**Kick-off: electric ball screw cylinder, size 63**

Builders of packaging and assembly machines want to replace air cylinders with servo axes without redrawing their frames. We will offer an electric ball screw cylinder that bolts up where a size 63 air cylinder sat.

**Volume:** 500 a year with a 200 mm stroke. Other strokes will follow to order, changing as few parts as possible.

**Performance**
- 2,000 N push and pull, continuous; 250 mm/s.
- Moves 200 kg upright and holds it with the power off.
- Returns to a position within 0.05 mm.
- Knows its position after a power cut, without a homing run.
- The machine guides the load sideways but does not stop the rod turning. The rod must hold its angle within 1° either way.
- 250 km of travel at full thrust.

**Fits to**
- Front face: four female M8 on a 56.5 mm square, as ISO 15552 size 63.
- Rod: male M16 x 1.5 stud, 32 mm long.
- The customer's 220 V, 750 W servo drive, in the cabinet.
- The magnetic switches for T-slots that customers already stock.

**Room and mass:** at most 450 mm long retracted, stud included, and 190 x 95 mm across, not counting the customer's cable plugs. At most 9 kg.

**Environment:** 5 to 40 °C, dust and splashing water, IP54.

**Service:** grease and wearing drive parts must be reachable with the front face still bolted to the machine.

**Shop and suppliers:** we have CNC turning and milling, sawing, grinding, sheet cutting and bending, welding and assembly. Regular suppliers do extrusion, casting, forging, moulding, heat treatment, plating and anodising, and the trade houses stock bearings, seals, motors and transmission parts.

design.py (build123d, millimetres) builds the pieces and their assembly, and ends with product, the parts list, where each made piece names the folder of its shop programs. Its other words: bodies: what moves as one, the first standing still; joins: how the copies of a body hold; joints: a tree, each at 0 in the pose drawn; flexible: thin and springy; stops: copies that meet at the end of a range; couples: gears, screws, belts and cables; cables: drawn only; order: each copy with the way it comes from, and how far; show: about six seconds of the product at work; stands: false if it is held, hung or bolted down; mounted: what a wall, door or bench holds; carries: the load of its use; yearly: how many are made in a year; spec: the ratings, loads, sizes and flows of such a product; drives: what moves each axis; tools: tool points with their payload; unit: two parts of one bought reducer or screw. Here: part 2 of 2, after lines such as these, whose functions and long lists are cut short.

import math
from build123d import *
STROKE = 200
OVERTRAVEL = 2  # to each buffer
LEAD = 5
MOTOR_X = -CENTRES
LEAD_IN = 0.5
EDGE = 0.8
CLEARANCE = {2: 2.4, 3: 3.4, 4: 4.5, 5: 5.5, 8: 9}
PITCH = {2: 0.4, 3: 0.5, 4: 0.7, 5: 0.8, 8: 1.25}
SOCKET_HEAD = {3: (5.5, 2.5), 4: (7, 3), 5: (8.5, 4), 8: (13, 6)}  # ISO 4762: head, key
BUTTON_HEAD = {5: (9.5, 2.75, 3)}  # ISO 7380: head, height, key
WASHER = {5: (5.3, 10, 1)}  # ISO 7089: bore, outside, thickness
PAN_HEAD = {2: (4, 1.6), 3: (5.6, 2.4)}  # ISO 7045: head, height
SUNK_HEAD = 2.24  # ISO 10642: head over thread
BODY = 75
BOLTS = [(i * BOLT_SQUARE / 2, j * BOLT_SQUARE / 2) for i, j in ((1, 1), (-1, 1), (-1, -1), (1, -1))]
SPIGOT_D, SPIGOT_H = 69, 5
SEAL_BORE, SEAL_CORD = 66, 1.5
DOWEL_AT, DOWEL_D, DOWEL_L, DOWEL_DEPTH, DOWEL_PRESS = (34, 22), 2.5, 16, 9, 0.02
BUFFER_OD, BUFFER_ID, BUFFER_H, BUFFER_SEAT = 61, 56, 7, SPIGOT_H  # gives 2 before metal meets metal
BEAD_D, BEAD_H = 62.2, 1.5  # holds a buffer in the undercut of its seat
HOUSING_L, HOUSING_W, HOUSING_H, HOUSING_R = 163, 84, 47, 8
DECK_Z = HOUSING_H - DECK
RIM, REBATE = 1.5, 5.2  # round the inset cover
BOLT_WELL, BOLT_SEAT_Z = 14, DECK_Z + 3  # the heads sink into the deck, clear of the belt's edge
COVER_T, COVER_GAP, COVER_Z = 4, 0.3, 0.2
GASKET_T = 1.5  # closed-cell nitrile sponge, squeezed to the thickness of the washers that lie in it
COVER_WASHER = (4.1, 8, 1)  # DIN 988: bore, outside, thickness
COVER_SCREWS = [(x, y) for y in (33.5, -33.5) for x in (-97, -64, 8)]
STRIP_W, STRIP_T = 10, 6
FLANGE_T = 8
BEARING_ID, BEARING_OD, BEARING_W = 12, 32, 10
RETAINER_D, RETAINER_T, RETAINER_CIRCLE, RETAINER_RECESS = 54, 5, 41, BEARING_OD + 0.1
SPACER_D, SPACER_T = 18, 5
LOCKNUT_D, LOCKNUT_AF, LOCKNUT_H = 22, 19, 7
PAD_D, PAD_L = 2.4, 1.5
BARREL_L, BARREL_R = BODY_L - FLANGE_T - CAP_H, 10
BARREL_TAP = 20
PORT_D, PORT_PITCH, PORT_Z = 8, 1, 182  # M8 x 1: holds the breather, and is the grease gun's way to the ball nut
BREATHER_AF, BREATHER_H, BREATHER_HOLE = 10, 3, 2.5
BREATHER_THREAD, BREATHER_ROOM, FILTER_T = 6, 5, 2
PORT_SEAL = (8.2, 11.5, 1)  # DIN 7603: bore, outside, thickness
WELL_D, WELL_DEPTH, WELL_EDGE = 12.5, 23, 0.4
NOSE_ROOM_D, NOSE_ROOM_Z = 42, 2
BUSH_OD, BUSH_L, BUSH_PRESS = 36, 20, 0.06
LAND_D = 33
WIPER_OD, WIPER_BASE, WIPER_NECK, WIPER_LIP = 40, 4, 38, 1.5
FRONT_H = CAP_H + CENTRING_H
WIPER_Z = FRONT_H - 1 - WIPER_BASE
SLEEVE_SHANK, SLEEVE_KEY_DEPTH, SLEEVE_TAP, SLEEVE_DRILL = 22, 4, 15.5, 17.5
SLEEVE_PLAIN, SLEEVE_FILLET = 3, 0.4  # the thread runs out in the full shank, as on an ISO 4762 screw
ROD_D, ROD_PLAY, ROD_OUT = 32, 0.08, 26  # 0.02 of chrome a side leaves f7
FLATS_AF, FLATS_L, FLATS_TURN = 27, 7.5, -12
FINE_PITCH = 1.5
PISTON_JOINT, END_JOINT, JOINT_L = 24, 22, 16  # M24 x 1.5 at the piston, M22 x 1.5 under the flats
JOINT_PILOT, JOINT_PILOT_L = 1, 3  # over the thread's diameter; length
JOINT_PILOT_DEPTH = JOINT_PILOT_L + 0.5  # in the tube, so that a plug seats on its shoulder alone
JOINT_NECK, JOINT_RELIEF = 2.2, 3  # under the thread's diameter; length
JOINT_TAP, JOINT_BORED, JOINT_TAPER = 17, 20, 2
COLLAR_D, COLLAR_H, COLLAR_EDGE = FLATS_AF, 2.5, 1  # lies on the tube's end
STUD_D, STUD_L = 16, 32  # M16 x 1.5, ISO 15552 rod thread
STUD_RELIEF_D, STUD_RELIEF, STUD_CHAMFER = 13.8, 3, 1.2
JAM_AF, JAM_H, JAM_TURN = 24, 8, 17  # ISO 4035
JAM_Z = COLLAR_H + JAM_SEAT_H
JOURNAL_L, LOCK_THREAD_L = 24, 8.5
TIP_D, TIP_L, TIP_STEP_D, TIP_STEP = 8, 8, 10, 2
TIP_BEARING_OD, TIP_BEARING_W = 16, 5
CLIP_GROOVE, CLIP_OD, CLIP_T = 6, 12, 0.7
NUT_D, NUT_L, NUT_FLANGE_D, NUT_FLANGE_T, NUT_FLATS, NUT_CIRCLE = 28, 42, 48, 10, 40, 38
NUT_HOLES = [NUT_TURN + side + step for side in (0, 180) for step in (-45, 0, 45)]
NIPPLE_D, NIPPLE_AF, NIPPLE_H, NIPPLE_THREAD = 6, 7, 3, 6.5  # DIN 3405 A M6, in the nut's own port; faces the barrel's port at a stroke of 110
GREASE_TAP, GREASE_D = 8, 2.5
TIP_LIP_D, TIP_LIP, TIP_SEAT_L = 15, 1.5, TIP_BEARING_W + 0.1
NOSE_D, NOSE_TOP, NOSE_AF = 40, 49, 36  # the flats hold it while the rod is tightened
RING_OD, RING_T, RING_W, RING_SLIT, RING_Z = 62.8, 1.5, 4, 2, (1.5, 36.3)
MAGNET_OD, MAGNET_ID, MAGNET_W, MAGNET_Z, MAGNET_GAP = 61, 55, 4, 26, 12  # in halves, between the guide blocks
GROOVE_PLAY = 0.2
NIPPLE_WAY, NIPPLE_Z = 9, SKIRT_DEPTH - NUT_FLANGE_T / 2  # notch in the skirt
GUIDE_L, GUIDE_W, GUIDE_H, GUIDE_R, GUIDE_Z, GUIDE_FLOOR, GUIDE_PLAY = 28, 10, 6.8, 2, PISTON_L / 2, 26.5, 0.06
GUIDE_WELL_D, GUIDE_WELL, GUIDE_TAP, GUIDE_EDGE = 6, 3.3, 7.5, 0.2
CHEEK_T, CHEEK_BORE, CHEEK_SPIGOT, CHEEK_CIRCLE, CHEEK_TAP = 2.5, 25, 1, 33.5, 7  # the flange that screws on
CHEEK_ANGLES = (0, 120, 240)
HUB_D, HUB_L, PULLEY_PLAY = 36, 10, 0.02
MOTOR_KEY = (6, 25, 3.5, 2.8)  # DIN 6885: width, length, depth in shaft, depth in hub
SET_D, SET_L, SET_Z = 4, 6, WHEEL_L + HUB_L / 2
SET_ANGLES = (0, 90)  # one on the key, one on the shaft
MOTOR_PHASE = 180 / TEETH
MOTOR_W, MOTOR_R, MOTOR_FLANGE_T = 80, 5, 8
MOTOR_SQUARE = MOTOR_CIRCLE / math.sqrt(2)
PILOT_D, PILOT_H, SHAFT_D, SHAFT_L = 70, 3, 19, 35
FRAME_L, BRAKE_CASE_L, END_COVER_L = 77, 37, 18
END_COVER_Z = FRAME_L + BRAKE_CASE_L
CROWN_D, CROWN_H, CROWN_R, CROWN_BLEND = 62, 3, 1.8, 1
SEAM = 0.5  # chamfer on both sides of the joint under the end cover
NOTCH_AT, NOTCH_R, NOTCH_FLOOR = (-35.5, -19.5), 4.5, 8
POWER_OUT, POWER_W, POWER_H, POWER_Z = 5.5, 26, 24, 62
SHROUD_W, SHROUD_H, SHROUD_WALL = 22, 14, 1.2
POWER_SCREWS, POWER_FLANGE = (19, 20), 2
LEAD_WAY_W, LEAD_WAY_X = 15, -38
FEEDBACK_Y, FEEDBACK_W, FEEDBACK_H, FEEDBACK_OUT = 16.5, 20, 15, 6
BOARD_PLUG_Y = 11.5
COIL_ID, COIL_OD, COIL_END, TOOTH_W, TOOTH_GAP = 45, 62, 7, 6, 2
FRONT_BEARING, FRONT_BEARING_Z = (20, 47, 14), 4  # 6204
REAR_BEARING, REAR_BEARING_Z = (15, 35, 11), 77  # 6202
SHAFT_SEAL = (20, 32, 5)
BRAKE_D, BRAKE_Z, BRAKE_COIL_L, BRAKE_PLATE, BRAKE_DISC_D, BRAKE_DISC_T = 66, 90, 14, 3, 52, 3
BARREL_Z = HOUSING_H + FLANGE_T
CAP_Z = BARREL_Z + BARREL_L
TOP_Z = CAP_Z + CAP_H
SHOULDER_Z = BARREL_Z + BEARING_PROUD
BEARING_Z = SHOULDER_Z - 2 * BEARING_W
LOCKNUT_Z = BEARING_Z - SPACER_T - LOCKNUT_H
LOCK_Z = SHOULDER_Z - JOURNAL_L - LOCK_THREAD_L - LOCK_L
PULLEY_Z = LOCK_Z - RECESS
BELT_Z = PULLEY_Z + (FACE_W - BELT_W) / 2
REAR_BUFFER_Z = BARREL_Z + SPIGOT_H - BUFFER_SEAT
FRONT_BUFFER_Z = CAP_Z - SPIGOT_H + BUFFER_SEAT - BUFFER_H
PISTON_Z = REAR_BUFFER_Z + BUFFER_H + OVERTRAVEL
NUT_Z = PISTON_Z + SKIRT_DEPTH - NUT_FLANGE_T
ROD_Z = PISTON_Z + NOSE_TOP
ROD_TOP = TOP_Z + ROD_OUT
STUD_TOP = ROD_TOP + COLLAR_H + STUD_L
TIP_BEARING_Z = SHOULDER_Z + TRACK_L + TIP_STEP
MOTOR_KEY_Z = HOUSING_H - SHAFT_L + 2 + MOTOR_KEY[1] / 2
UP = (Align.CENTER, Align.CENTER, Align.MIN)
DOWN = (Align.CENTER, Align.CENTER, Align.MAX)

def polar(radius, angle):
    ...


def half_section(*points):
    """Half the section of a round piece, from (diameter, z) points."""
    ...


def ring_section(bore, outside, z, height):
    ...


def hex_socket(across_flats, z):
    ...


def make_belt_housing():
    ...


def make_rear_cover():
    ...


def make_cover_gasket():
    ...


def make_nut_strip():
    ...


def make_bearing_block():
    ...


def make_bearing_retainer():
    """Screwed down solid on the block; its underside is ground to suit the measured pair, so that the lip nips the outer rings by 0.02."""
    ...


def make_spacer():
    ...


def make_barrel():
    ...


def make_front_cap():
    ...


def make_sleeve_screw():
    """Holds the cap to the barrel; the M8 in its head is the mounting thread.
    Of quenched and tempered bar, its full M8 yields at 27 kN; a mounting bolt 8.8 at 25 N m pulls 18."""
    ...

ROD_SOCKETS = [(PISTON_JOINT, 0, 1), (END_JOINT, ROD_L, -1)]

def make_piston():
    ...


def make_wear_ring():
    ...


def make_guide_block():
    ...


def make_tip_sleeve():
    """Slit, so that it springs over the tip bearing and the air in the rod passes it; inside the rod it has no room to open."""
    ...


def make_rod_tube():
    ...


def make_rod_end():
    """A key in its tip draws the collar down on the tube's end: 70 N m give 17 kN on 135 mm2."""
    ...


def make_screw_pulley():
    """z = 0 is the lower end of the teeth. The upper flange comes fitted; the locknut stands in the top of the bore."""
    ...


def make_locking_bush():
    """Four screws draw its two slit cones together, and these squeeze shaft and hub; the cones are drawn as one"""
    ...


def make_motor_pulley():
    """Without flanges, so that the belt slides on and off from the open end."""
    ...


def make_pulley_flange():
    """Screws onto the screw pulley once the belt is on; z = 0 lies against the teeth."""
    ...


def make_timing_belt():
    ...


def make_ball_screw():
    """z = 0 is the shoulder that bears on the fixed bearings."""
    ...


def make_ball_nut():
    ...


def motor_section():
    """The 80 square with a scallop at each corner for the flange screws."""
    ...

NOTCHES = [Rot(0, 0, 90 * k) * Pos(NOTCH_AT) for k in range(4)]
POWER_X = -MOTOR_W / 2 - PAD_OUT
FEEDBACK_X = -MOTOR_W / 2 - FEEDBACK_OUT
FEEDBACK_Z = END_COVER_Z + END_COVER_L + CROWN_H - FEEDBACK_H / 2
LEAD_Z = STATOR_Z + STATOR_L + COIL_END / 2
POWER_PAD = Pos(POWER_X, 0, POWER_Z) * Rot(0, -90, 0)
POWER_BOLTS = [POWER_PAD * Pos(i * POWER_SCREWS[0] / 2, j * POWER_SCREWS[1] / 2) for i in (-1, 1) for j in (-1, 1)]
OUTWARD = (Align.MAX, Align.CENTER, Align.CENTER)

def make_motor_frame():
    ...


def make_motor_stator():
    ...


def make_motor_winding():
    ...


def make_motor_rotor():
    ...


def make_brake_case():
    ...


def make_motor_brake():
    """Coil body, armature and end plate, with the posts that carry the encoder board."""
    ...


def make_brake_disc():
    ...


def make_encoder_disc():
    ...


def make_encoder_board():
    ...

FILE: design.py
def make_encoder_cover():
    top = END_COVER_Z + END_COVER_L
    with BuildPart() as cover:
        with BuildSketch(Plane.XY.offset(END_COVER_Z)):
            add(motor_section())
        extrude(amount=NOTCH_FLOOR)
        with BuildSketch(Plane.XY.offset(END_COVER_Z + NOTCH_FLOOR)):
            add(motor_section())
            with Locations(*NOTCHES), Locations((-NOTCH_R, -NOTCH_R)):
                RectangleRounded(4 * NOTCH_R, 4 * NOTCH_R, NOTCH_R, mode=Mode.SUBTRACT)
        extrude(amount=END_COVER_L - NOTCH_FLOOR)
        fillet(cover.edges().group_by(Axis.Z)[-1], EDGE)
        chamfer(cover.edges().group_by(Axis.Z)[0], SEAM)
        with BuildPart() as crown:
            with BuildSketch(Plane.XY.offset(top + CROWN_H)) as plan:
                Circle(CROWN_D / 2)
                with Locations((FEEDBACK_X / 2, FEEDBACK_Y)):
                    RectangleRounded(-FEEDBACK_X, FEEDBACK_W, 2)
                fillet([v for v in plan.vertices() if abs(math.hypot(v.X, v.Y) - CROWN_D / 2) < 0.01 and v.X < 0], CROWN_H)
            extrude(amount=-FEEDBACK_H)
            fillet(crown.edges().group_by(Axis.Z)[-1], CROWN_R)
        with BuildSketch(Plane.XZ):  # blend at the crown's foot
            with Locations((CROWN_D / 2, top)):
                Rectangle(2 * CROWN_BLEND, 2 * CROWN_BLEND)
                with Locations((CROWN_BLEND, CROWN_BLEND)):
                    Circle(CROWN_BLEND, mode=Mode.SUBTRACT)
        revolve(axis=Axis.Z)
        with Locations((0, 0, END_COVER_Z)):
            Cylinder(CROWN_D / 2 - 2, END_COVER_L, align=UP, mode=Mode.SUBTRACT)
            with Locations(*NOTCHES):
                Hole(CLEARANCE[3] / 2, NOTCH_FLOOR)
        with Locations((0, FEEDBACK_Y, FEEDBACK_Z)):
            Box(-FEEDBACK_X, FEEDBACK_W - 5, FEEDBACK_H - 6, align=OUTWARD, mode=Mode.SUBTRACT)
        with Locations(Location((-20, -MOTOR_W / 2, END_COVER_Z + 5), (90, 0, 0))):  # sealed service hole
            CounterSinkHole(1.5, 2.2, 2, 90)
    return cover.part


def make_power_socket():
    """Six pins in a keyed shroud that stands on a screwed flange: U, V, W, earth and the brake's pair. z = 0 lies on the motor's pad."""
    with BuildPart() as socket:
        with BuildSketch():
            RectangleRounded(POWER_H, POWER_W, 2)
        extrude(amount=POWER_FLANGE)
        with BuildSketch():
            RectangleRounded(SHROUD_H, SHROUD_W, 2)
        extrude(amount=POWER_OUT)
        with BuildSketch(Plane.XY.offset(POWER_OUT)):
            RectangleRounded(SHROUD_H - 2 * SHROUD_WALL, SHROUD_W - 2 * SHROUD_WALL, 1)
            with Locations((SHROUD_H / 2 - SHROUD_WALL, 0)):
                Rectangle(2, 3, mode=Mode.SUBTRACT)
            with GridLocations(5, 5.5, 2, 3):
                Circle(0.9, mode=Mode.SUBTRACT)
        extrude(amount=1 - POWER_OUT, mode=Mode.SUBTRACT)
        with GridLocations(*POWER_SCREWS, 2, 2):
            Hole(CLEARANCE[2] / 2)
    return socket.part


def make_feedback_socket():
    """Seven pins in a plain shroud, flush in the cover's boss."""
    with BuildPart() as socket:
        Box(FEEDBACK_H - 6, FEEDBACK_W - 5, 6, align=DOWN)
        with BuildSketch():
            RectangleRounded(FEEDBACK_H - 8, FEEDBACK_W - 7, 1)
            with Locations((1.3, 0)), GridLocations(0, 2.5, 1, 4):
                Circle(0.5, mode=Mode.SUBTRACT)
            with Locations((-1.3, 0)), GridLocations(0, 2.5, 1, 3):
                Circle(0.5, mode=Mode.SUBTRACT)
        extrude(amount=-4, mode=Mode.SUBTRACT)
    return socket.part


# ---------------------------------------------------------------- Other bought parts
def make_ring(bore, outside, height):
    with BuildPart() as ring:
        revolve(ring_section(bore, outside, 0, height), Axis.Z)
    return ring.part


def make_inner_ring(bore, outside, width):
    return make_ring(bore, bore + 0.32 * (outside - bore), width)


def make_outer_ring(bore, outside, width):
    """The outer ring with its balls, cage and both seals."""
    balls, shoulder = bore + 0.32 * (outside - bore) + 0.06, outside - 0.3 * (outside - bore)
    with BuildPart() as ring:
        revolve(ring_section(shoulder, outside, 0, width), Axis.Z)
        revolve(ring_section(balls, shoulder, 0.3, width - 0.6), Axis.Z)
    return ring.part


def make_o_ring():
    with BuildPart() as ring:
        Torus((SEAL_BORE + SEAL_CORD) / 2, SEAL_CORD / 2)
    return ring.part


def make_wiper():
    rod, neck = ROD_D - ROD_PLAY - 0.3, FRONT_H - WIPER_Z
    with BuildPart() as wiper:
        revolve(half_section((LAND_D, 0), (WIPER_OD, 0), (WIPER_OD, WIPER_BASE), (WIPER_NECK, WIPER_BASE), (WIPER_NECK, neck + 0.5),
                             (LAND_D, neck + WIPER_LIP), (rod, neck + WIPER_LIP), (LAND_D, WIPER_BASE)), Axis.Z)
    return wiper.part


def make_locknut():
    with BuildPart() as nut:
        with BuildSketch():
            Circle(LOCKNUT_D / 2)
            Rectangle(LOCKNUT_D, LOCKNUT_AF, mode=Mode.INTERSECT)
            Circle(BEARING_ID / 2, mode=Mode.SUBTRACT)
        extrude(amount=LOCKNUT_H)
        with Locations(Location((0, 0, LOCKNUT_H / 2), (0, 90, 0))):
            Cylinder(3 / 2, LOCKNUT_D, align=UP, mode=Mode.SUBTRACT)
    return nut.part


def make_pin(d, length, lead=0):
    with BuildPart() as pin:
        Cylinder(d / 2, length, align=UP)
        if lead:
            chamfer(pin.edges().filter_by(GeomType.CIRCLE), lead)
    return pin.part


def make_key(width, length):
    with BuildPart() as key:
        with BuildSketch(Plane.YZ):
            SlotOverall(length, width, rotation=90)
        extrude(amount=width)
    return key.part


def make_e_clip():
    with BuildPart() as clip:
        revolve(ring_section(CLIP_GROOVE, CLIP_OD, 0, CLIP_T), Axis.Z)
        Box(CLIP_OD, 0.85 * CLIP_GROOVE, CLIP_T, align=(Align.MIN, Align.CENTER, Align.MIN), mode=Mode.SUBTRACT)
    return clip.part


def make_grease_nipple():
    """A funnel for a needle nozzle."""
    with BuildPart() as nipple:
        extrude(hex_socket(NIPPLE_AF, 0), NIPPLE_H)
        Cylinder(NIPPLE_D / 2, NIPPLE_THREAD, align=DOWN)
        with Locations((0, 0, NIPPLE_H)):
            CounterSinkHole(GREASE_D / 2, NIPPLE_AF / 2 - 1, counter_sink_angle=120)
    return nipple.part


def make_breather():
    """Tightens on its head; a sintered filter lies behind the hole."""
    with BuildPart() as breather:
        extrude(hex_socket(BREATHER_AF, 0), BREATHER_H)
        revolve(half_section((BREATHER_AF, BREATHER_H), (2 * BREATHER_AF, BREATHER_H), (2 * BREATHER_AF, BREATHER_H - BREATHER_AF / 2)), Axis.Z, mode=Mode.SUBTRACT)
        Cylinder(PORT_D / 2, BREATHER_THREAD, align=DOWN)
        with Locations((0, 0, BREATHER_H)):
            CounterSinkHole(BREATHER_HOLE / 2, BREATHER_HOLE / 2 + LEAD_IN, BREATHER_H, 120)
        with Locations((0, 0, -FILTER_T)):
            Cylinder(BREATHER_ROOM / 2, BREATHER_THREAD, align=DOWN, mode=Mode.SUBTRACT)
    return breather.part


def make_magnet_ring():
    """One half, on +y."""
    with BuildPart() as half:
        with BuildSketch():
            Circle(MAGNET_OD / 2)
            Circle(MAGNET_ID / 2, mode=Mode.SUBTRACT)
            with Locations((0, MAGNET_GAP / 2)):
                Rectangle(MAGNET_OD, MAGNET_OD, align=(Align.CENTER, Align.MAX), mode=Mode.SUBTRACT)
        extrude(amount=MAGNET_W)
    return half.part


def make_buffer():
    with BuildPart() as buffer:
        revolve(half_section((BUFFER_ID, 0), (BUFFER_OD, 0), (BEAD_D, BEAD_H / 2), (BEAD_D, BEAD_H), (BUFFER_OD, BEAD_H), (BUFFER_OD, BUFFER_H),
                             (BUFFER_ID, BUFFER_H)), Axis.Z)
    return buffer.part


def make_jam_nut():
    with BuildPart() as nut:
        with BuildSketch():
            RegularPolygon(JAM_AF / 2, 6, major_radius=False)
        extrude(amount=JAM_H)
        revolve(half_section((STUD_D, 0), (JAM_AF, 0), (JAM_AF + 5, 2), (JAM_AF + 5, JAM_H - 2), (JAM_AF, JAM_H), (STUD_D, JAM_H)), Axis.Z, mode=Mode.INTERSECT)
    return nut.part


def make_cap_screw(d, length):
    head, key = SOCKET_HEAD[d]
    with BuildPart() as screw:
        revolve(half_section((0, -length), (0.8 * d, -length), (d, 0.1 * d - length), (d, 0), (head, 0), (head, 0.9 * d), (head - 0.2 * d, d), (0, d)), Axis.Z)
        extrude(hex_socket(key, d), -0.55 * d, mode=Mode.SUBTRACT)
    return screw.part


def make_button_screw(d, length):
    head, height, key = BUTTON_HEAD[d]
    with BuildPart() as screw:
        Cylinder(head / 2, height, align=UP)
        fillet(screw.edges().group_by(Axis.Z)[-1], 0.85 * height)
        revolve(half_section((0, -length), (0.8 * d, -length), (d, 0.1 * d - length), (d, 0), (0, 0)), Axis.Z)
        extrude(hex_socket(key, height), -0.75 * height, mode=Mode.SUBTRACT)
    return screw.part


def make_sunk_screw(d, length):
    head = SUNK_HEAD * d
    with BuildPart() as screw:
        revolve(half_section((0, -length), (0.8 * d, -length), (d, 0.1 * d - length), (d, (d - head) / 2), (head, 0), (0, 0)), Axis.Z)
        extrude(hex_socket(0.6 * d, 0), -0.44 * d, mode=Mode.SUBTRACT)
    return screw.part


def make_set_screw(d, length):
    with BuildPart() as screw:
        revolve(half_section((0, -length), (0.76 * d, -length), (d, 0.12 * d - length), (d, 0), (0, 0)), Axis.Z)
        extrude(hex_socket(d / 2, 0), -0.4 * length, mode=Mode.SUBTRACT)
    return screw.part


def make_pan_screw(d, length):
    head, height = PAN_HEAD[d]
    with BuildPart() as screw:
        Cylinder(head / 2, height, align=UP)
        fillet(screw.edges().group_by(Axis.Z)[-1], height / 2)
        Cylinder(d / 2, length, align=DOWN)
        with Locations((0, 0, height)), PolarLocations(0, 2, angular_range=180):
            Box(d, d / 4, 0.6 * height, align=DOWN, mode=Mode.SUBTRACT)
    return screw.part


# ---------------------------------------------------------------- Assembly
if __name__ == "__main__":
    flip, along_x, to_front = Rot(180, 0, 0), Rot(0, 90, 0), Rot(90, 0, 0)
    motor = Pos(MOTOR_X, 0, HOUSING_H)
    rotor = motor * Rot(0, 0, MOTOR_PHASE)
    screw_wheel = Pos(0, 0, PULLEY_Z)
    motor_wheel = Pos(MOTOR_X, 0, PULLEY_Z - CHEEK_T) * Rot(0, 0, MOTOR_PHASE)
    motor_bolts = [Pos(MOTOR_X + i * MOTOR_SQUARE / 2, j * MOTOR_SQUARE / 2, HOUSING_H + MOTOR_FLANGE_T) for i in (-1, 1) for j in (-1, 1)]
    guides = [Pos(0, 0, PISTON_Z + GUIDE_Z) * Rot(0, 0, a) * Pos(GUIDE_FLOOR, 0, 0) * along_x for a in (0, 180)]
    set_screws = [motor_wheel * Rot(0, 0, a) * Pos(SHAFT_D / 2 + proud + SET_L, 0, SET_Z) * along_x
                  for a, proud in zip(SET_ANGLES, (MOTOR_KEY[0] - MOTOR_KEY[2], 0))]
    port = Pos(0, -BODY / 2, PORT_Z) * to_front
    locking = Pos(BEARING_ID / 2, 0, LOCKNUT_Z + LOCKNUT_H / 2) * along_x
    fixed, tip = (BEARING_ID, BEARING_OD, BEARING_W), (TIP_D, TIP_BEARING_OD, TIP_BEARING_W)

    strip, sleeve_screw, wear_ring, guide_block, magnet = make_nut_strip(), make_sleeve_screw(), make_wear_ring(), make_guide_block(), make_magnet_ring()
    inner_ring, outer_ring, o_ring = make_inner_ring(*fixed), make_outer_ring(*fixed), make_o_ring()
    buffer, dowel, cover_washer, motor_washer = make_buffer(), make_pin(DOWEL_D, DOWEL_L, 0.25), make_ring(*COVER_WASHER), make_ring(*WASHER[5])
    housing_screw, motor_screw, nut_screw, guide_screw = make_cap_screw(8, 30), make_cap_screw(5, 25), make_button_screw(5, 20), make_cap_screw(3, 10)
    cover_screw, retainer_screw, set_screw = make_sunk_screw(4, 12), make_sunk_screw(5, 16), make_set_screw(SET_D, SET_L)
    flange_screw, pan_screw, connector_screw = make_sunk_screw(3, 8), make_pan_screw(3, 12), make_pan_screw(2, 6)

    assembly = Compound(children=[
        Location((0, 0, 0)) * make_belt_housing(),  # Belt housing-1
        Pos(0, 0, COVER_Z) * make_rear_cover(),  # Rear cover-1
        Pos(0, 0, REBATE - GASKET_T) * make_cover_gasket(),  # Cover gasket-1
        *[Pos(x, y, COVER_Z + COVER_T) * cover_washer for x, y in COVER_SCREWS],  # Cover washer
        *[Pos(x, y, COVER_Z) * flip * cover_screw for x, y in COVER_SCREWS],  # Cover screw
        *[Pos(x, y, BOLT_SEAT_Z) * flip * housing_screw for x, y in BOLTS],  # Housing screw
        Pos(0, 0, HOUSING_H) * make_bearing_block(),  # Bearing block-1
        *[Pos(0, 0, BEARING_Z + k * BEARING_W) * outer_ring for k in range(2)],  # Thrust bearing outer ring
        *[Pos(0, 0, BEARING_Z + k * BEARING_W) * inner_ring for k in range(2)],  # Thrust bearing inner ring
        Pos(0, 0, BARREL_Z) * make_bearing_retainer(),  # Bearing retainer-1
        *[Pos(*polar(RETAINER_CIRCLE / 2, 90 * k), BARREL_Z + RETAINER_T) * retainer_screw for k in range(4)],  # Retainer screw
        *[place * buffer for place in (Pos(0, 0, REAR_BUFFER_Z), Pos(0, 0, FRONT_BUFFER_Z + BUFFER_H) * flip)],  # Buffer
        *[Pos(0, 0, z) * o_ring for z in (BARREL_Z + SPIGOT_H / 2, CAP_Z - SPIGOT_H / 2)],  # Barrel seal
        *[Pos(*DOWEL_AT, z - DOWEL_L / 2) * dowel for z in (HOUSING_H + FLANGE_T / 2, CAP_Z)],  # Dowel
        Pos(0, 0, BARREL_Z) * make_barrel(),  # Barrel-1
        port * make_ring(*PORT_SEAL),  # Breather washer-1
        port * Pos(0, 0, PORT_SEAL[2]) * make_breather(),  # Breather-1
        Pos(0, 0, CAP_Z) * make_front_cap(),  # Front cap-1
        Pos(0, 0, CAP_Z + NOSE_ROOM_Z) * make_ring(ROD_D, BUSH_OD + BUSH_PRESS, BUSH_L),  # Rod bush-1
        Pos(0, 0, CAP_Z + WIPER_Z) * make_wiper(),  # Wiper-1
        *[Pos(x, y, TOP_Z - WELL_DEPTH) * sleeve_screw for x, y in BOLTS],  # Sleeve screw
        Pos(0, 0, SHOULDER_Z) * make_ball_screw(),  # Ball screw-1
        Pos(0, 0, BEARING_Z - SPACER_T) * make_spacer(),  # Spacer-1
        Pos(0, 0, LOCKNUT_Z) * make_locknut(),  # Locknut-1
        locking * make_pin(PAD_D, PAD_L),  # Locknut pad-1
        locking * Pos(0, 0, PAD_L + 3) * make_set_screw(3, 3),  # Locknut set screw-1
        Pos(0, 0, LOCK_Z) * make_locking_bush(),  # Locking bush-1
        screw_wheel * make_screw_pulley(),  # Screw pulley-1
        screw_wheel * make_pulley_flange(),  # Pulley flange-1
        *[screw_wheel * Pos(*polar(CHEEK_CIRCLE / 2, a), -CHEEK_T) * flip * flange_screw for a in CHEEK_ANGLES],  # Flange screw
        Pos(0, 0, TIP_BEARING_Z) * make_inner_ring(*tip),  # Tip bearing inner ring-1
        Pos(0, 0, TIP_BEARING_Z) * make_outer_ring(*tip),  # Tip bearing outer ring-1
        Pos(0, 0, TIP_BEARING_Z - TIP_LIP) * make_tip_sleeve(),  # Tip sleeve-1
        Pos(0, 0, TIP_BEARING_Z + TIP_BEARING_W) * make_e_clip(),  # Tip clip-1
        Pos(0, 0, NUT_Z) * make_ball_nut(),  # Ball nut-1
        Pos(0, -NUT_FLANGE_D / 2, PISTON_Z + NIPPLE_Z) * to_front * make_grease_nipple(),  # Grease nipple-1
        *[Pos(*polar(NUT_CIRCLE / 2, a), NUT_Z) * flip * nut_screw for a in NUT_HOLES],  # Nut screw
        Pos(0, 0, PISTON_Z) * make_piston(),  # Piston-1
        *[Pos(0, 0, PISTON_Z + z + GROOVE_PLAY / 2) * wear_ring for z in RING_Z],  # Wear ring
        *[Pos(0, 0, PISTON_Z + MAGNET_Z + GROOVE_PLAY / 2) * Rot(0, 0, a) * magnet for a in (0, 180)],  # Magnet ring
        *[place * guide_block for place in guides],  # Guide block
        *[place * Pos(0, 0, GUIDE_H - GUIDE_WELL) * guide_screw for place in guides],  # Guide screw
        Pos(0, 0, ROD_Z) * Rot(0, 0, FLATS_TURN) * make_rod_tube(),  # Rod tube-1
        Pos(0, 0, ROD_TOP) * make_rod_end(),  # Rod end-1
        Pos(0, 0, ROD_TOP + JAM_Z) * Rot(0, 0, JAM_TURN) * make_jam_nut(),  # Jam nut-1
        motor * make_motor_frame(),  # Motor frame-1
        motor * make_motor_stator(),  # Motor stator-1
        motor * make_motor_winding(),  # Motor winding-1
        rotor * make_motor_rotor(),  # Motor rotor-1
        motor * Pos(0, 0, 1 - PILOT_H) * make_ring(*SHAFT_SEAL),  # Motor shaft seal-1
        motor * Pos(0, 0, FRONT_BEARING_Z) * make_inner_ring(*FRONT_BEARING),  # Motor front bearing inner ring-1
        motor * Pos(0, 0, FRONT_BEARING_Z) * make_outer_ring(*FRONT_BEARING),  # Motor front bearing outer ring-1
        motor * Pos(0, 0, REAR_BEARING_Z) * make_inner_ring(*REAR_BEARING),  # Motor rear bearing inner ring-1
        motor * Pos(0, 0, REAR_BEARING_Z) * make_outer_ring(*REAR_BEARING),  # Motor rear bearing outer ring-1
        motor * make_brake_case(),  # Brake case-1
        motor * make_motor_brake(),  # Motor brake-1
        rotor * make_brake_disc(),  # Brake disc-1
        rotor * make_encoder_disc(),  # Encoder disc-1
        motor * make_encoder_board(),  # Encoder board-1
        motor * make_encoder_cover(),  # Encoder cover-1
        *[motor * Pos(0, 0, END_COVER_Z + NOTCH_FLOOR) * notch * pan_screw for notch in NOTCHES],  # Encoder cover screw
        motor * POWER_PAD * make_power_socket(),  # Power socket-1
        *[motor * place * Pos(0, 0, POWER_FLANGE) * connector_screw for place in POWER_BOLTS],  # Connector screw
        motor * Pos(FEEDBACK_X, FEEDBACK_Y, FEEDBACK_Z) * Rot(0, -90, 0) * make_feedback_socket(),  # Feedback socket-1
        rotor * Pos(SHAFT_D / 2 - MOTOR_KEY[2], 0, MOTOR_KEY_Z - HOUSING_H) * make_key(*MOTOR_KEY[:2]),  # Motor key-1
        motor_wheel * make_motor_pulley(),  # Motor pulley-1
        *[place * set_screw for place in set_screws],  # Pulley set screw
        Pos(0, 0, BELT_Z) * make_timing_belt(),  # Timing belt-1
        *[Pos(MOTOR_X + i * MOTOR_SQUARE / 2, 0, DECK_Z - STRIP_T) * strip for i in (-1, 1)],  # Nut strip
        *[place * motor_washer for place in motor_bolts],  # Motor washer
        *[place * Pos(0, 0, WASHER[5][2]) * motor_screw for place in motor_bolts],  # Motor screw
    ])


# ---------------------------------------------------------------- Product
def copies(name, count):
    return [f"{name}-{k + 1}" for k in range(count)]


def thread(male, d, pitch, start, end):
    return {"male": male, "d": d, "pitch": pitch, "from": list(start), "to": list(end)}


def axial_thread(male, d, pitch, z0, z1, at=(0, 0)):
    return thread(male, d, pitch, (*at, z0), (*at, z1))


def put(names, way=None, travel=None, **more):
    step = {"put": [names] if isinstance(names, str) else names, **more}
    return {**step, "from": list(way), "travel": travel} if way else step


def lead(d, colour, *points):
    """A lead inside the motor, through (place, direction) pairs measured from its flange."""
    return {"d": d, "finish": f"{colour} plastic", "through": [["frame", [MOTOR_X + x, y, HOUSING_H + z], list(way)] for (x, y, z), way in points]}


def motor_part(finish, material, grams, **more):
    return {"bought": SERVO, "finish": finish, "material": material, "grams": grams, **more}


ABOVE, BELOW, EAST, WEST, NORTH, SOUTH = (0, 0, 1), (0, 0, -1), (1, 0, 0), (-1, 0, 0), (0, 1, 0), (0, -1, 0)
ALUMINIUM, ANODISED, SILVER, BLACK = "aluminium 6061-T6", "anodised aluminium", "#c0c1c2 paint", "#2a2a28 paint"
SERVO = "AC servo motor, 80 frame, 220 V 750 W 3.5 A, 2.4 Nm, 3000 rpm, with 24 V 4 Nm holding brake and 17-bit multi-turn absolute encoder"
BALL_SCREW = "ball screw 1605 C7 with flanged nut, 8100 N dynamic, 12400 N static, ends machined"
THRUST_BEARING = "angular-contact ball bearing 7201 B-2RS, 12 x 32 x 10, sealed on both sides and greased for life, pair matched back to back, light preload"
MOTOR_TURNING = ["Motor rotor-1", "Motor front bearing inner ring-1", "Motor rear bearing inner ring-1", "Brake disc-1", "Encoder disc-1"]
MOTOR_STANDING = ["Motor frame-1", "Motor stator-1", "Motor winding-1", "Motor shaft seal-1", "Motor front bearing outer ring-1", "Motor rear bearing outer ring-1",
                  "Brake case-1", "Motor brake-1", "Encoder board-1", "Encoder cover-1"]
PLUG_THREAD = JOINT_PILOT_L + JOINT_RELIEF

product = {
    "name": "Electric ball screw cylinder, size 63, parallel servo motor",
    "yearly": 500,
    "pieces": {
        "Belt housing": {"folder": "belt_housing", "material": ALUMINIUM, "finish": ANODISED},
        "Rear cover": {"folder": "rear_cover", "material": "aluminium 5052-H32", "finish": ANODISED},
        "Cover gasket": {"folder": "cover_gasket", "material": "foam", "finish": "black rubber"},
        "Nut strip": {"folder": "nut_strip", "material": "mild steel S235", "finish": "zinc steel"},
        "Bearing block": {"folder": "bearing_block", "material": ALUMINIUM, "finish": ANODISED},
        "Bearing retainer": {"folder": "bearing_retainer", "material": "steel C45", "finish": "blackened steel"},
        "Spacer": {"folder": "spacer", "material": "steel C45", "finish": "steel"},
        "Barrel": {"folder": "barrel", "material": "aluminium 6063-T6", "finish": ANODISED,
                   "threads": [axial_thread(False, 8, PITCH[8], z, z + way * BARREL_TAP, at) for at in BOLTS for z, way in ((0, 1), (BARREL_L, -1))]},
        "Front cap": {"folder": "front_cap", "material": ALUMINIUM, "finish": ANODISED},
        "Sleeve screw": {"folder": "sleeve_screw", "material": "alloy steel 42CrMo4", "finish": "zinc steel",
                         "threads": [axial_thread(True, 8, PITCH[8], -SLEEVE_PLAIN, -SLEEVE_SHANK)]},
        "Piston": {"folder": "piston", "material": ALUMINIUM, "finish": "aluminium",
                   "threads": [axial_thread(True, PISTON_JOINT, FINE_PITCH, NOSE_TOP + PLUG_THREAD, NOSE_TOP + JOINT_L)]},
        "Wear ring": {"folder": "wear_ring", "material": "acetal (POM)", "finish": "white plastic", "flexible": True},
        "Guide block": {"folder": "guide_block", "material": "acetal (POM)", "finish": "white plastic"},
        "Tip sleeve": {"folder": "tip_sleeve", "material": "acetal (POM)", "finish": "white plastic"},
        "Rod tube": {"folder": "rod_tube", "material": "steel C45", "finish": "chrome",
                     "threads": [axial_thread(False, d, FINE_PITCH, z + way * JOINT_PILOT_DEPTH, z + way * JOINT_TAP) for d, z, way in ROD_SOCKETS]},
        "Rod end": {"folder": "rod_end", "material": "steel C45", "finish": "blackened steel",
                    "threads": [axial_thread(True, END_JOINT, FINE_PITCH, -PLUG_THREAD, -JOINT_L),
                                axial_thread(True, STUD_D, FINE_PITCH, JAM_Z + STUD_RELIEF, COLLAR_H + STUD_L)]},
        "Pulley flange": {"folder": "pulley_flange", "material": ALUMINIUM, "finish": "aluminium"},

        "Ball screw": {"bought": BALL_SCREW, "finish": "steel", "material": "steel", "grams": 410,
                       "threads": [axial_thread(True, BEARING_ID, 1, -JOURNAL_L, -JOURNAL_L - LOCK_THREAD_L)]},
        "Ball nut": {"bought": BALL_SCREW, "finish": "steel", "material": "steel", "grams": 190,
                     "threads": [thread(False, NIPPLE_D, 1, (0, -NUT_FLANGE_D / 2, NUT_FLANGE_T / 2), (0, GREASE_TAP - NUT_FLANGE_D / 2, NUT_FLANGE_T / 2))]},
        "Thrust bearing outer ring": {"bought": THRUST_BEARING, "finish": "steel", "material": "steel", "grams": 25},
        "Thrust bearing inner ring": {"bought": THRUST_BEARING, "finish": "steel", "material": "steel", "grams": 12},
        "Tip bearing outer ring": {"bought": "BEARING 688"},
        "Tip bearing inner ring": {"bought": "BEARING 688"},
        "Tip clip": {"bought": "DIN6799 6"},
        "Locknut": {"bought": "bearing locknut M12x1", "finish": "blackened steel", "material": "steel", "grams": 13,
                    "threads": [axial_thread(False, BEARING_ID, 1, 0, LOCKNUT_H),
                                thread(False, 3, PITCH[3], (LOCKNUT_D / 2, 0, LOCKNUT_H / 2), (BEARING_ID / 2, 0, LOCKNUT_H / 2))]},
        "Locknut pad": {"bought": "brass set piece 2.4 x 1.5", "finish": "brass", "material": "brass"},
        "Locknut set screw": {"bought": "ISO4026 M3x3"},
        "Screw pulley": {"bought": "timing pulley AT5, 27 teeth, for a 20 belt, one flange, bored 23 H7", "finish": "aluminium", "material": "aluminium", "grams": 49,
                         "threads": [axial_thread(False, 3, PITCH[3], 0, CHEEK_TAP, polar(CHEEK_CIRCLE / 2, a)) for a in CHEEK_ANGLES]},
        "Locking bush": {"bought": "keyless locking bush 10 x 23 x 15, four M4, 25 Nm", "finish": "steel", "material": "steel", "grams": 44},
        "Motor pulley": {"bought": "timing pulley AT5, 27 teeth, for a 20 belt, no flanges, bored 19 H7 with keyway", "finish": "aluminium", "material": "aluminium", "grams": 83,
                         "threads": [thread(False, SET_D, PITCH[SET_D], (*polar(HUB_D / 2, a), SET_Z), (*polar(SHAFT_D / 2, a), SET_Z)) for a in SET_ANGLES]},
        "Motor key": {"bought": "parallel key DIN 6885 A 6x6x25", "finish": "steel", "material": "steel", "grams": 7},
        "Timing belt": {"bought": "timing belt AT5-300, 20 wide, polyurethane with steel cord", "finish": "#b9b4a4 plastic", "material": "TPU", "grams": 20},
        "Rod bush": {"bought": "PTFE-lined bronze bush 32 x 36 x 20", "finish": "bronze", "material": "bronze", "grams": 35},
        "Wiper": {"bought": "polyurethane rod wiper 32 x 40 x 4", "finish": "#23308c plastic", "material": "TPU", "grams": 3},
        "Buffer": {"bought": "polyurethane buffer ring 61 x 56 x 7, with retaining bead", "finish": "#c9a43a plastic", "material": "TPU", "grams": 4},
        "Barrel seal": {"bought": "ORING 66x1.5"},
        "Magnet ring": {"bought": "rubber-bonded ferrite piston magnet 61 x 55 x 4, half ring", "finish": "#3b2f2a rubber", "material": "rubber", "grams": 3.5},
        "Grease nipple": {"bought": "flush grease nipple DIN 3405 A M6", "finish": "zinc steel", "material": "steel", "grams": 2,
                          "threads": [axial_thread(True, NIPPLE_D, 1, 0, -NIPPLE_THREAD)]},
        "Breather washer": {"bought": "aluminium sealing washer DIN 7603 A 8 x 11.5 x 1", "finish": "aluminium", "material": "aluminium", "grams": 0.2},
        "Breather": {"bought": "hexagon-head breather M8x1, nickel-plated brass, with sintered filter", "finish": "chrome", "material": "brass", "grams": 4,
                     "threads": [axial_thread(True, PORT_D, PORT_PITCH, 0, -BREATHER_THREAD)]},
        "Dowel": {"bought": "ISO2338 2.5x16"},
        "Jam nut": {"bought": "ISO4035 M16x1.5", "finish": "zinc steel"},
        "Housing screw": {"bought": "ISO4762 M8x30"},
        "Motor screw": {"bought": "ISO4762 M5x25", "finish": "zinc steel"},
        "Motor washer": {"bought": "ISO7089 M5", "finish": "zinc steel"},
        "Nut screw": {"bought": "ISO7380 M5x20"},
        "Guide screw": {"bought": "ISO4762 M3x10"},
        "Cover washer": {"bought": "shim washer DIN 988 4 x 8 x 1", "finish": "zinc steel", "material": "steel", "grams": 0.3},
        "Cover screw": {"bought": "ISO10642 M4x12"},
        "Retainer screw": {"bought": "ISO10642 M5x16"},
        "Flange screw": {"bought": "ISO10642 M3x8"},
        "Pulley set screw": {"bought": "ISO4026 M4x6"},

        "Motor frame": motor_part(SILVER, "aluminium", 430, threads=[thread(False, 2, PITCH[2], b.position, (b * Pos(0, 0, -5)).position) for b in POWER_BOLTS]),
        "Motor stator": motor_part("steel", "steel", 480),
        "Motor winding": motor_part("copper", "copper", 320),
        "Motor rotor": motor_part("steel", "steel", 590),
        "Motor shaft seal": motor_part("black rubber", "rubber", 5),
        "Motor front bearing inner ring": motor_part("steel", "steel", 36),
        "Motor front bearing outer ring": motor_part("steel", "steel", 70),
        "Motor rear bearing inner ring": motor_part("steel", "steel", 16),
        "Motor rear bearing outer ring": motor_part("steel", "steel", 29),
        "Brake case": motor_part(BLACK, "aluminium", 260, threads=[axial_thread(False, 3, PITCH[3], END_COVER_Z, END_COVER_Z - 6, tuple(n.position)[:2]) for n in NOTCHES]),
        "Motor brake": motor_part("zinc steel", "steel", 420),
        "Brake disc": motor_part("#6b5a45 plastic", "bakelite", 15),
        "Encoder disc": motor_part("aluminium", "aluminium", 4),
        "Encoder board": motor_part("green plastic", "FR4", 8),
        "Encoder cover": motor_part(BLACK, "PA6-GF30", 80),
        "Encoder cover screw": {"bought": "ISO7045 M3x12", "finish": "blackened steel"},
        "Power socket": {"bought": "servo motor power inlet, 6 poles with earth, 250 V 15 A", "finish": "black plastic", "material": "PBT-GF30", "grams": 4},
        "Connector screw": {"bought": "ISO7045 M2x6", "finish": "zinc steel"},
        "Feedback socket": {"bought": "servo feedback connector, 7 poles, 5 V 1 A", "finish": "black plastic", "material": "PBT-GF30", "grams": 1},
    },
    "bodies": {
        "frame": ["Belt housing-1"],
        "rod": ["Piston-1", "Ball nut-1", "Rod tube-1", "Rod end-1", "Jam nut-1", "Grease nipple-1", *copies("Magnet ring", 2), *copies("Nut screw", 6),
                *copies("Wear ring", 2), *copies("Guide block", 2), *copies("Guide screw", 2)],
        "screw": ["Ball screw-1", *copies("Thrust bearing inner ring", 2), "Spacer-1", "Locknut-1", "Locknut pad-1", "Locknut set screw-1",
                  "Locking bush-1", "Screw pulley-1", "Pulley flange-1", *copies("Flange screw", 3), "Tip bearing inner ring-1", "Tip clip-1"],
        "rotor": [*MOTOR_TURNING, "Motor key-1", "Motor pulley-1", *copies("Pulley set screw", 2)],
    },
    "joins": [
        ["Rod bush-1", "Front cap-1", "press"], ["Wiper-1", "Front cap-1", "snap"],
        ["Buffer-1", "Bearing block-1", "snap"], ["Buffer-2", "Front cap-1", "snap"],
        ["Dowel-1", "Bearing block-1", "press"], ["Dowel-2", "Front cap-1", "press"],
        ["Tip sleeve-1", "Tip bearing outer ring-1", "snap"],
        ["Magnet ring-1", "Piston-1", "glue"], ["Magnet ring-2", "Piston-1", "glue"],
        # Both rod threads are drawn onto their shoulders with 70 N m against the tube's flats, with a high-strength locker.
        ["Rod tube-1", "Piston-1", "glue"], ["Rod end-1", "Rod tube-1", "glue"],
        # Sleeve (12 N m), nut, guide, retainer, flange and set screws take a removable locker; these are not listed
        # Housing and bearing block close metal to metal on a flange sealant, which is not drawn
        # The motor's flange closes dry, and covers its slots over the whole of its travel.
        ["Feedback socket-1", "Encoder cover-1", "glue"],  # potted by the motor's maker
        ["Locking bush-1", "Ball screw-1", "clamp"], ["Locking bush-1", "Screw pulley-1", "clamp"],
    ],

    "joints": [
        {"name": "stroke", "type": "slide", "on": "frame", "moves": "rod", "at": [0, 0, CAP_Z], "axis": [0, 0, 1], "range": [-OVERTRAVEL, STROKE + OVERTRAVEL]},
        {"name": "screw", "type": "hinge", "on": "frame", "moves": "screw", "at": [0, 0, BEARING_Z + BEARING_W], "axis": [0, 0, 1]},
        {"name": "motor", "type": "hinge", "on": "frame", "moves": "rotor", "at": [MOTOR_X, 0, HOUSING_H + FRONT_BEARING_Z], "axis": [0, 0, 1]},
    ],
    # The drive's limits keep the rod within 0 to 200, by the encoder's multi-turn count; a buffer takes about 4 J, or 200 kg at 130 mm/s.
    "stops": [
        {"joint": "stroke", "at": -OVERTRAVEL, "between": ["Piston-1", "Buffer-1"]},
        {"joint": "stroke", "at": STROKE + OVERTRAVEL, "between": ["Piston-1", "Buffer-2"]},
    ],
    "couples": [
        {"follows": "screw", "drive": "stroke", "ratio": -360 / LEAD, "between": ["Ball screw-1", "Ball nut-1"], "unit": True},
        {"follows": "motor", "drive": "screw", "between": ["Motor pulley-1", "Screw pulley-1"], "belt": "Timing belt-1"},
    ],
    # 2.4 N m rated at 3000 rpm and 5 N m peak, to which the drive is set, through 1:1 and a lead of 5 at 77% overall.
    "drives": [{"joint": "stroke", "by": ["Motor stator-1", "Motor rotor-1"], "rated": 2300, "peak": 4800, "speed": 250, "brake": True}],
    "tools": [{"on": "Rod end-1", "at": [0, 0, STUD_TOP], "payload_kg": 200}],
    "carries": [{"on": ["Rod end-1"], "newtons": 2000}],
    # The servo drive, its circuit breaker and the stop button are in the machine's cabinet; the leads end at the motor's two sockets.
    #   Motor rail: drive U, V, W, 220 V, 3.5 A, 7.3 A peak at the 5 N m setting -> power socket -> three 0.75 mm2 leads -> stator; earth -> frame.
    #   Brake rail: the drive's brake relay, 24 V, 0.5 A -> power socket -> two leads -> brake coil; without power it holds 4 N m, and 200 kg ask 1.3.
    #   Encoder rail: the drive's feedback port, 5 V, 0.15 A -> feedback socket -> seven-core lead -> encoder board;
    #     two of its cores bring 3.6 V from the cell at the drive, which keeps the count of turns without power.
    #   Limit inputs: the drive's two overtravel inputs, 24 V; the machine's builder wires them to T-slot switches, which the piston's magnet works.
    #   Stop button: opens both safe-torque-off inputs of the drive and the brake relay.
    "cables": [
        *[lead(1.8, colour, ((POWER_X, y, LEAD_Z), EAST), ((-COIL_OD / 2, y, LEAD_Z), EAST)) for colour, y in (("red", -2), ("white", 0), ("black", 2))],
        lead(1.8, "green", ((POWER_X, -4, LEAD_Z), EAST), ((POWER_X + 7, -LEAD_WAY_W / 2, LEAD_Z), (1, -1, 0))),
        *[lead(1.2, colour, ((POWER_X, y, LEAD_Z), EAST), ((LEAD_WAY_X + 4, y, FRAME_L - 1), (0.3, 0, 1)), ((2 - BRAKE_D / 2, y, BRAKE_Z), ABOVE))
          for colour, y in (("brown", 4), ("blue", 5.5))],
        lead(3, "grey", ((FEEDBACK_X + 6, FEEDBACK_Y, FEEDBACK_Z), EAST), ((-17, BOARD_PLUG_Y, FEEDBACK_Z), EAST)),
    ],
    "order": [
        put("Belt housing-1"),
        {"group": "piston", "steps": [
            put("Piston-1"),
            put("Magnet ring-1", NORTH, 30), put("Magnet ring-2", SOUTH, 30),
            put("Wear ring-1", BELOW, 12),
            put("Wear ring-2", ABOVE, 35),
            put("Guide block-1", EAST, 15), put("Guide screw-1", EAST, 15),
            put("Guide block-2", WEST, 15), put("Guide screw-2", WEST, 15)]},
        {"group": "screw", "steps": [
            put(["Ball screw-1", "Ball nut-1"]),
            put("Grease nipple-1", SOUTH, 15),
            put("@piston", ABOVE, 300),
            put(copies("Nut screw", 6), BELOW, 90),
            put(["Tip bearing outer ring-1", "Tip bearing inner ring-1"], ABOVE, 15),
            put("Tip clip-1", WEST, 20),
            put("Tip sleeve-1", ABOVE, 15),
            put("Rod tube-1", ABOVE, 240),
            put("Rod end-1", ABOVE, 25)]},
        {"group": "screw pulley", "steps": [put("Screw pulley-1"), put("Locking bush-1", BELOW, 20)]},
        {"group": "core", "steps": [
            put("Bearing block-1"),
            put("Dowel-1", ABOVE, 20),
            # The pair goes in back to back, the wide faces of the outer rings together, and so carries the overhung pulley; the locknut closes its preload.
            *[put([f"Thrust bearing outer ring-{k}", f"Thrust bearing inner ring-{k}"], ABOVE, 35) for k in (1, 2)],
            put("Bearing retainer-1", ABOVE, 12),
            put(copies("Retainer screw", 4), ABOVE, 25),
            put("Buffer-1", ABOVE, 10),
            put("Barrel seal-1", ABOVE, 10),
            put("@screw", ABOVE, 65),
            put("Spacer-1", BELOW, 35),
            put("Locknut-1", BELOW, 35),
            put("Locknut pad-1", EAST, 40),
            put("Locknut set screw-1", EAST, 40),
            put("@screw pulley", BELOW, 25)]},
        put("@core", ABOVE, 50),
        # Bore and guide grooves are greased, and the rod is held by its flats so that the guide blocks meet their grooves.
        put("Barrel-1", ABOVE, 360),
        put(copies("Housing screw", 4), BELOW, 80),
        {"group": "cap", "steps": [
            put("Front cap-1"),
            put("Rod bush-1", BELOW, 35),
            put("Wiper-1", ABOVE, 10),
            put("Buffer-2", BELOW, 10),
            put("Barrel seal-2", BELOW, 10),
            put("Dowel-2", BELOW, 20)]},
        put("@cap", ABOVE, 105),
        put(copies("Sleeve screw", 4), ABOVE, 80),
        # The jam nut is tightened on its seat with 15 N m against the rod's flats; the machine's builder runs it up against his clevis.
        put("Jam nut-1", ABOVE, 40),
        # To grease the nut, the rod is run out 110, the breather is unscrewed and a needle nozzle is pushed through the port onto the nipple.
        put("Breather washer-1", SOUTH, 15), put("Breather-1", SOUTH, 15),
        {"group": "motor", "steps": [
            put(MOTOR_STANDING + MOTOR_TURNING),
            # The motor comes with its cover screws, both sockets and its key fitted; they stand here as steps of their own
            put(copies("Encoder cover screw", 4), ABOVE, 30),
            put("Power socket-1", WEST, 15), put(copies("Connector screw", 4), WEST, 15),
            put("Feedback socket-1", WEST, 15),
            put("Motor key-1", (*polar(1, MOTOR_PHASE), 0), 45),
            put("Motor pulley-1", BELOW, 35),
            *[put(f"Pulley set screw-{k}", (*polar(1, MOTOR_PHASE + a), 0), 40) for k, a in enumerate(SET_ANGLES, 1)]]},
        put("@motor", ABOVE, 420),
        put(copies("Nut strip", 2), BELOW, 45),
        put(copies("Motor washer", 4), ABOVE, 360),
        put(copies("Motor screw", 4), ABOVE, 380),
        # With the motor slid inward the belt goes squarely onto both pulleys, and the flange follows. A wedge between the motor's flange and the
        # bearing block then sets 150 N a strand, and the motor screws are tightened. It is changed the same way, through the rear cover.
        put("Timing belt-1", BELOW, 35),
        put("Pulley flange-1", BELOW, 15),
        put(copies("Flange screw", 3), BELOW, 20),
        put("Cover gasket-1", BELOW, 12),
        put(copies("Cover washer", 6), BELOW, 12),
        put("Rear cover-1", BELOW, 12),
        put(copies("Cover screw", 6), BELOW, 20),
    ],
    "stands": False, "mounted": ["Front cap-1"],  # bolted to its machine by the four M8 in the front face; unloaded it also stands on its housing
    "show": [
        {"move": {"stroke": STROKE}, "seconds": 1.6},
        {"move": {"stroke": STROKE / 2}, "seconds": 1},
        {"move": {"stroke": 0.8 * STROKE}, "seconds": 0.8},
        {"move": {"stroke": STROKE / 4}, "seconds": 1.2},
        {"move": {"stroke": 0}, "seconds": 1},
    ],
    "spec": {
        "size": [None, HOUSING_W, STUD_TOP],
        "grams": 7700,
        "volts": 220, "watts": 750, "ip": 54,
        "mates": [["Rod end-1", "M16x1.5"], ["Front cap-1", "holes 56.5"]],
        "work": [{"drive": "stroke", "by": "motor", "out": "stroke", "travel": STROKE, "newtons": 2000, "rated": 2300}],
        "loads": [{"on": "Rod end-1", "newtons": 2000, "way": [0, 0, -1]}],
    },
}
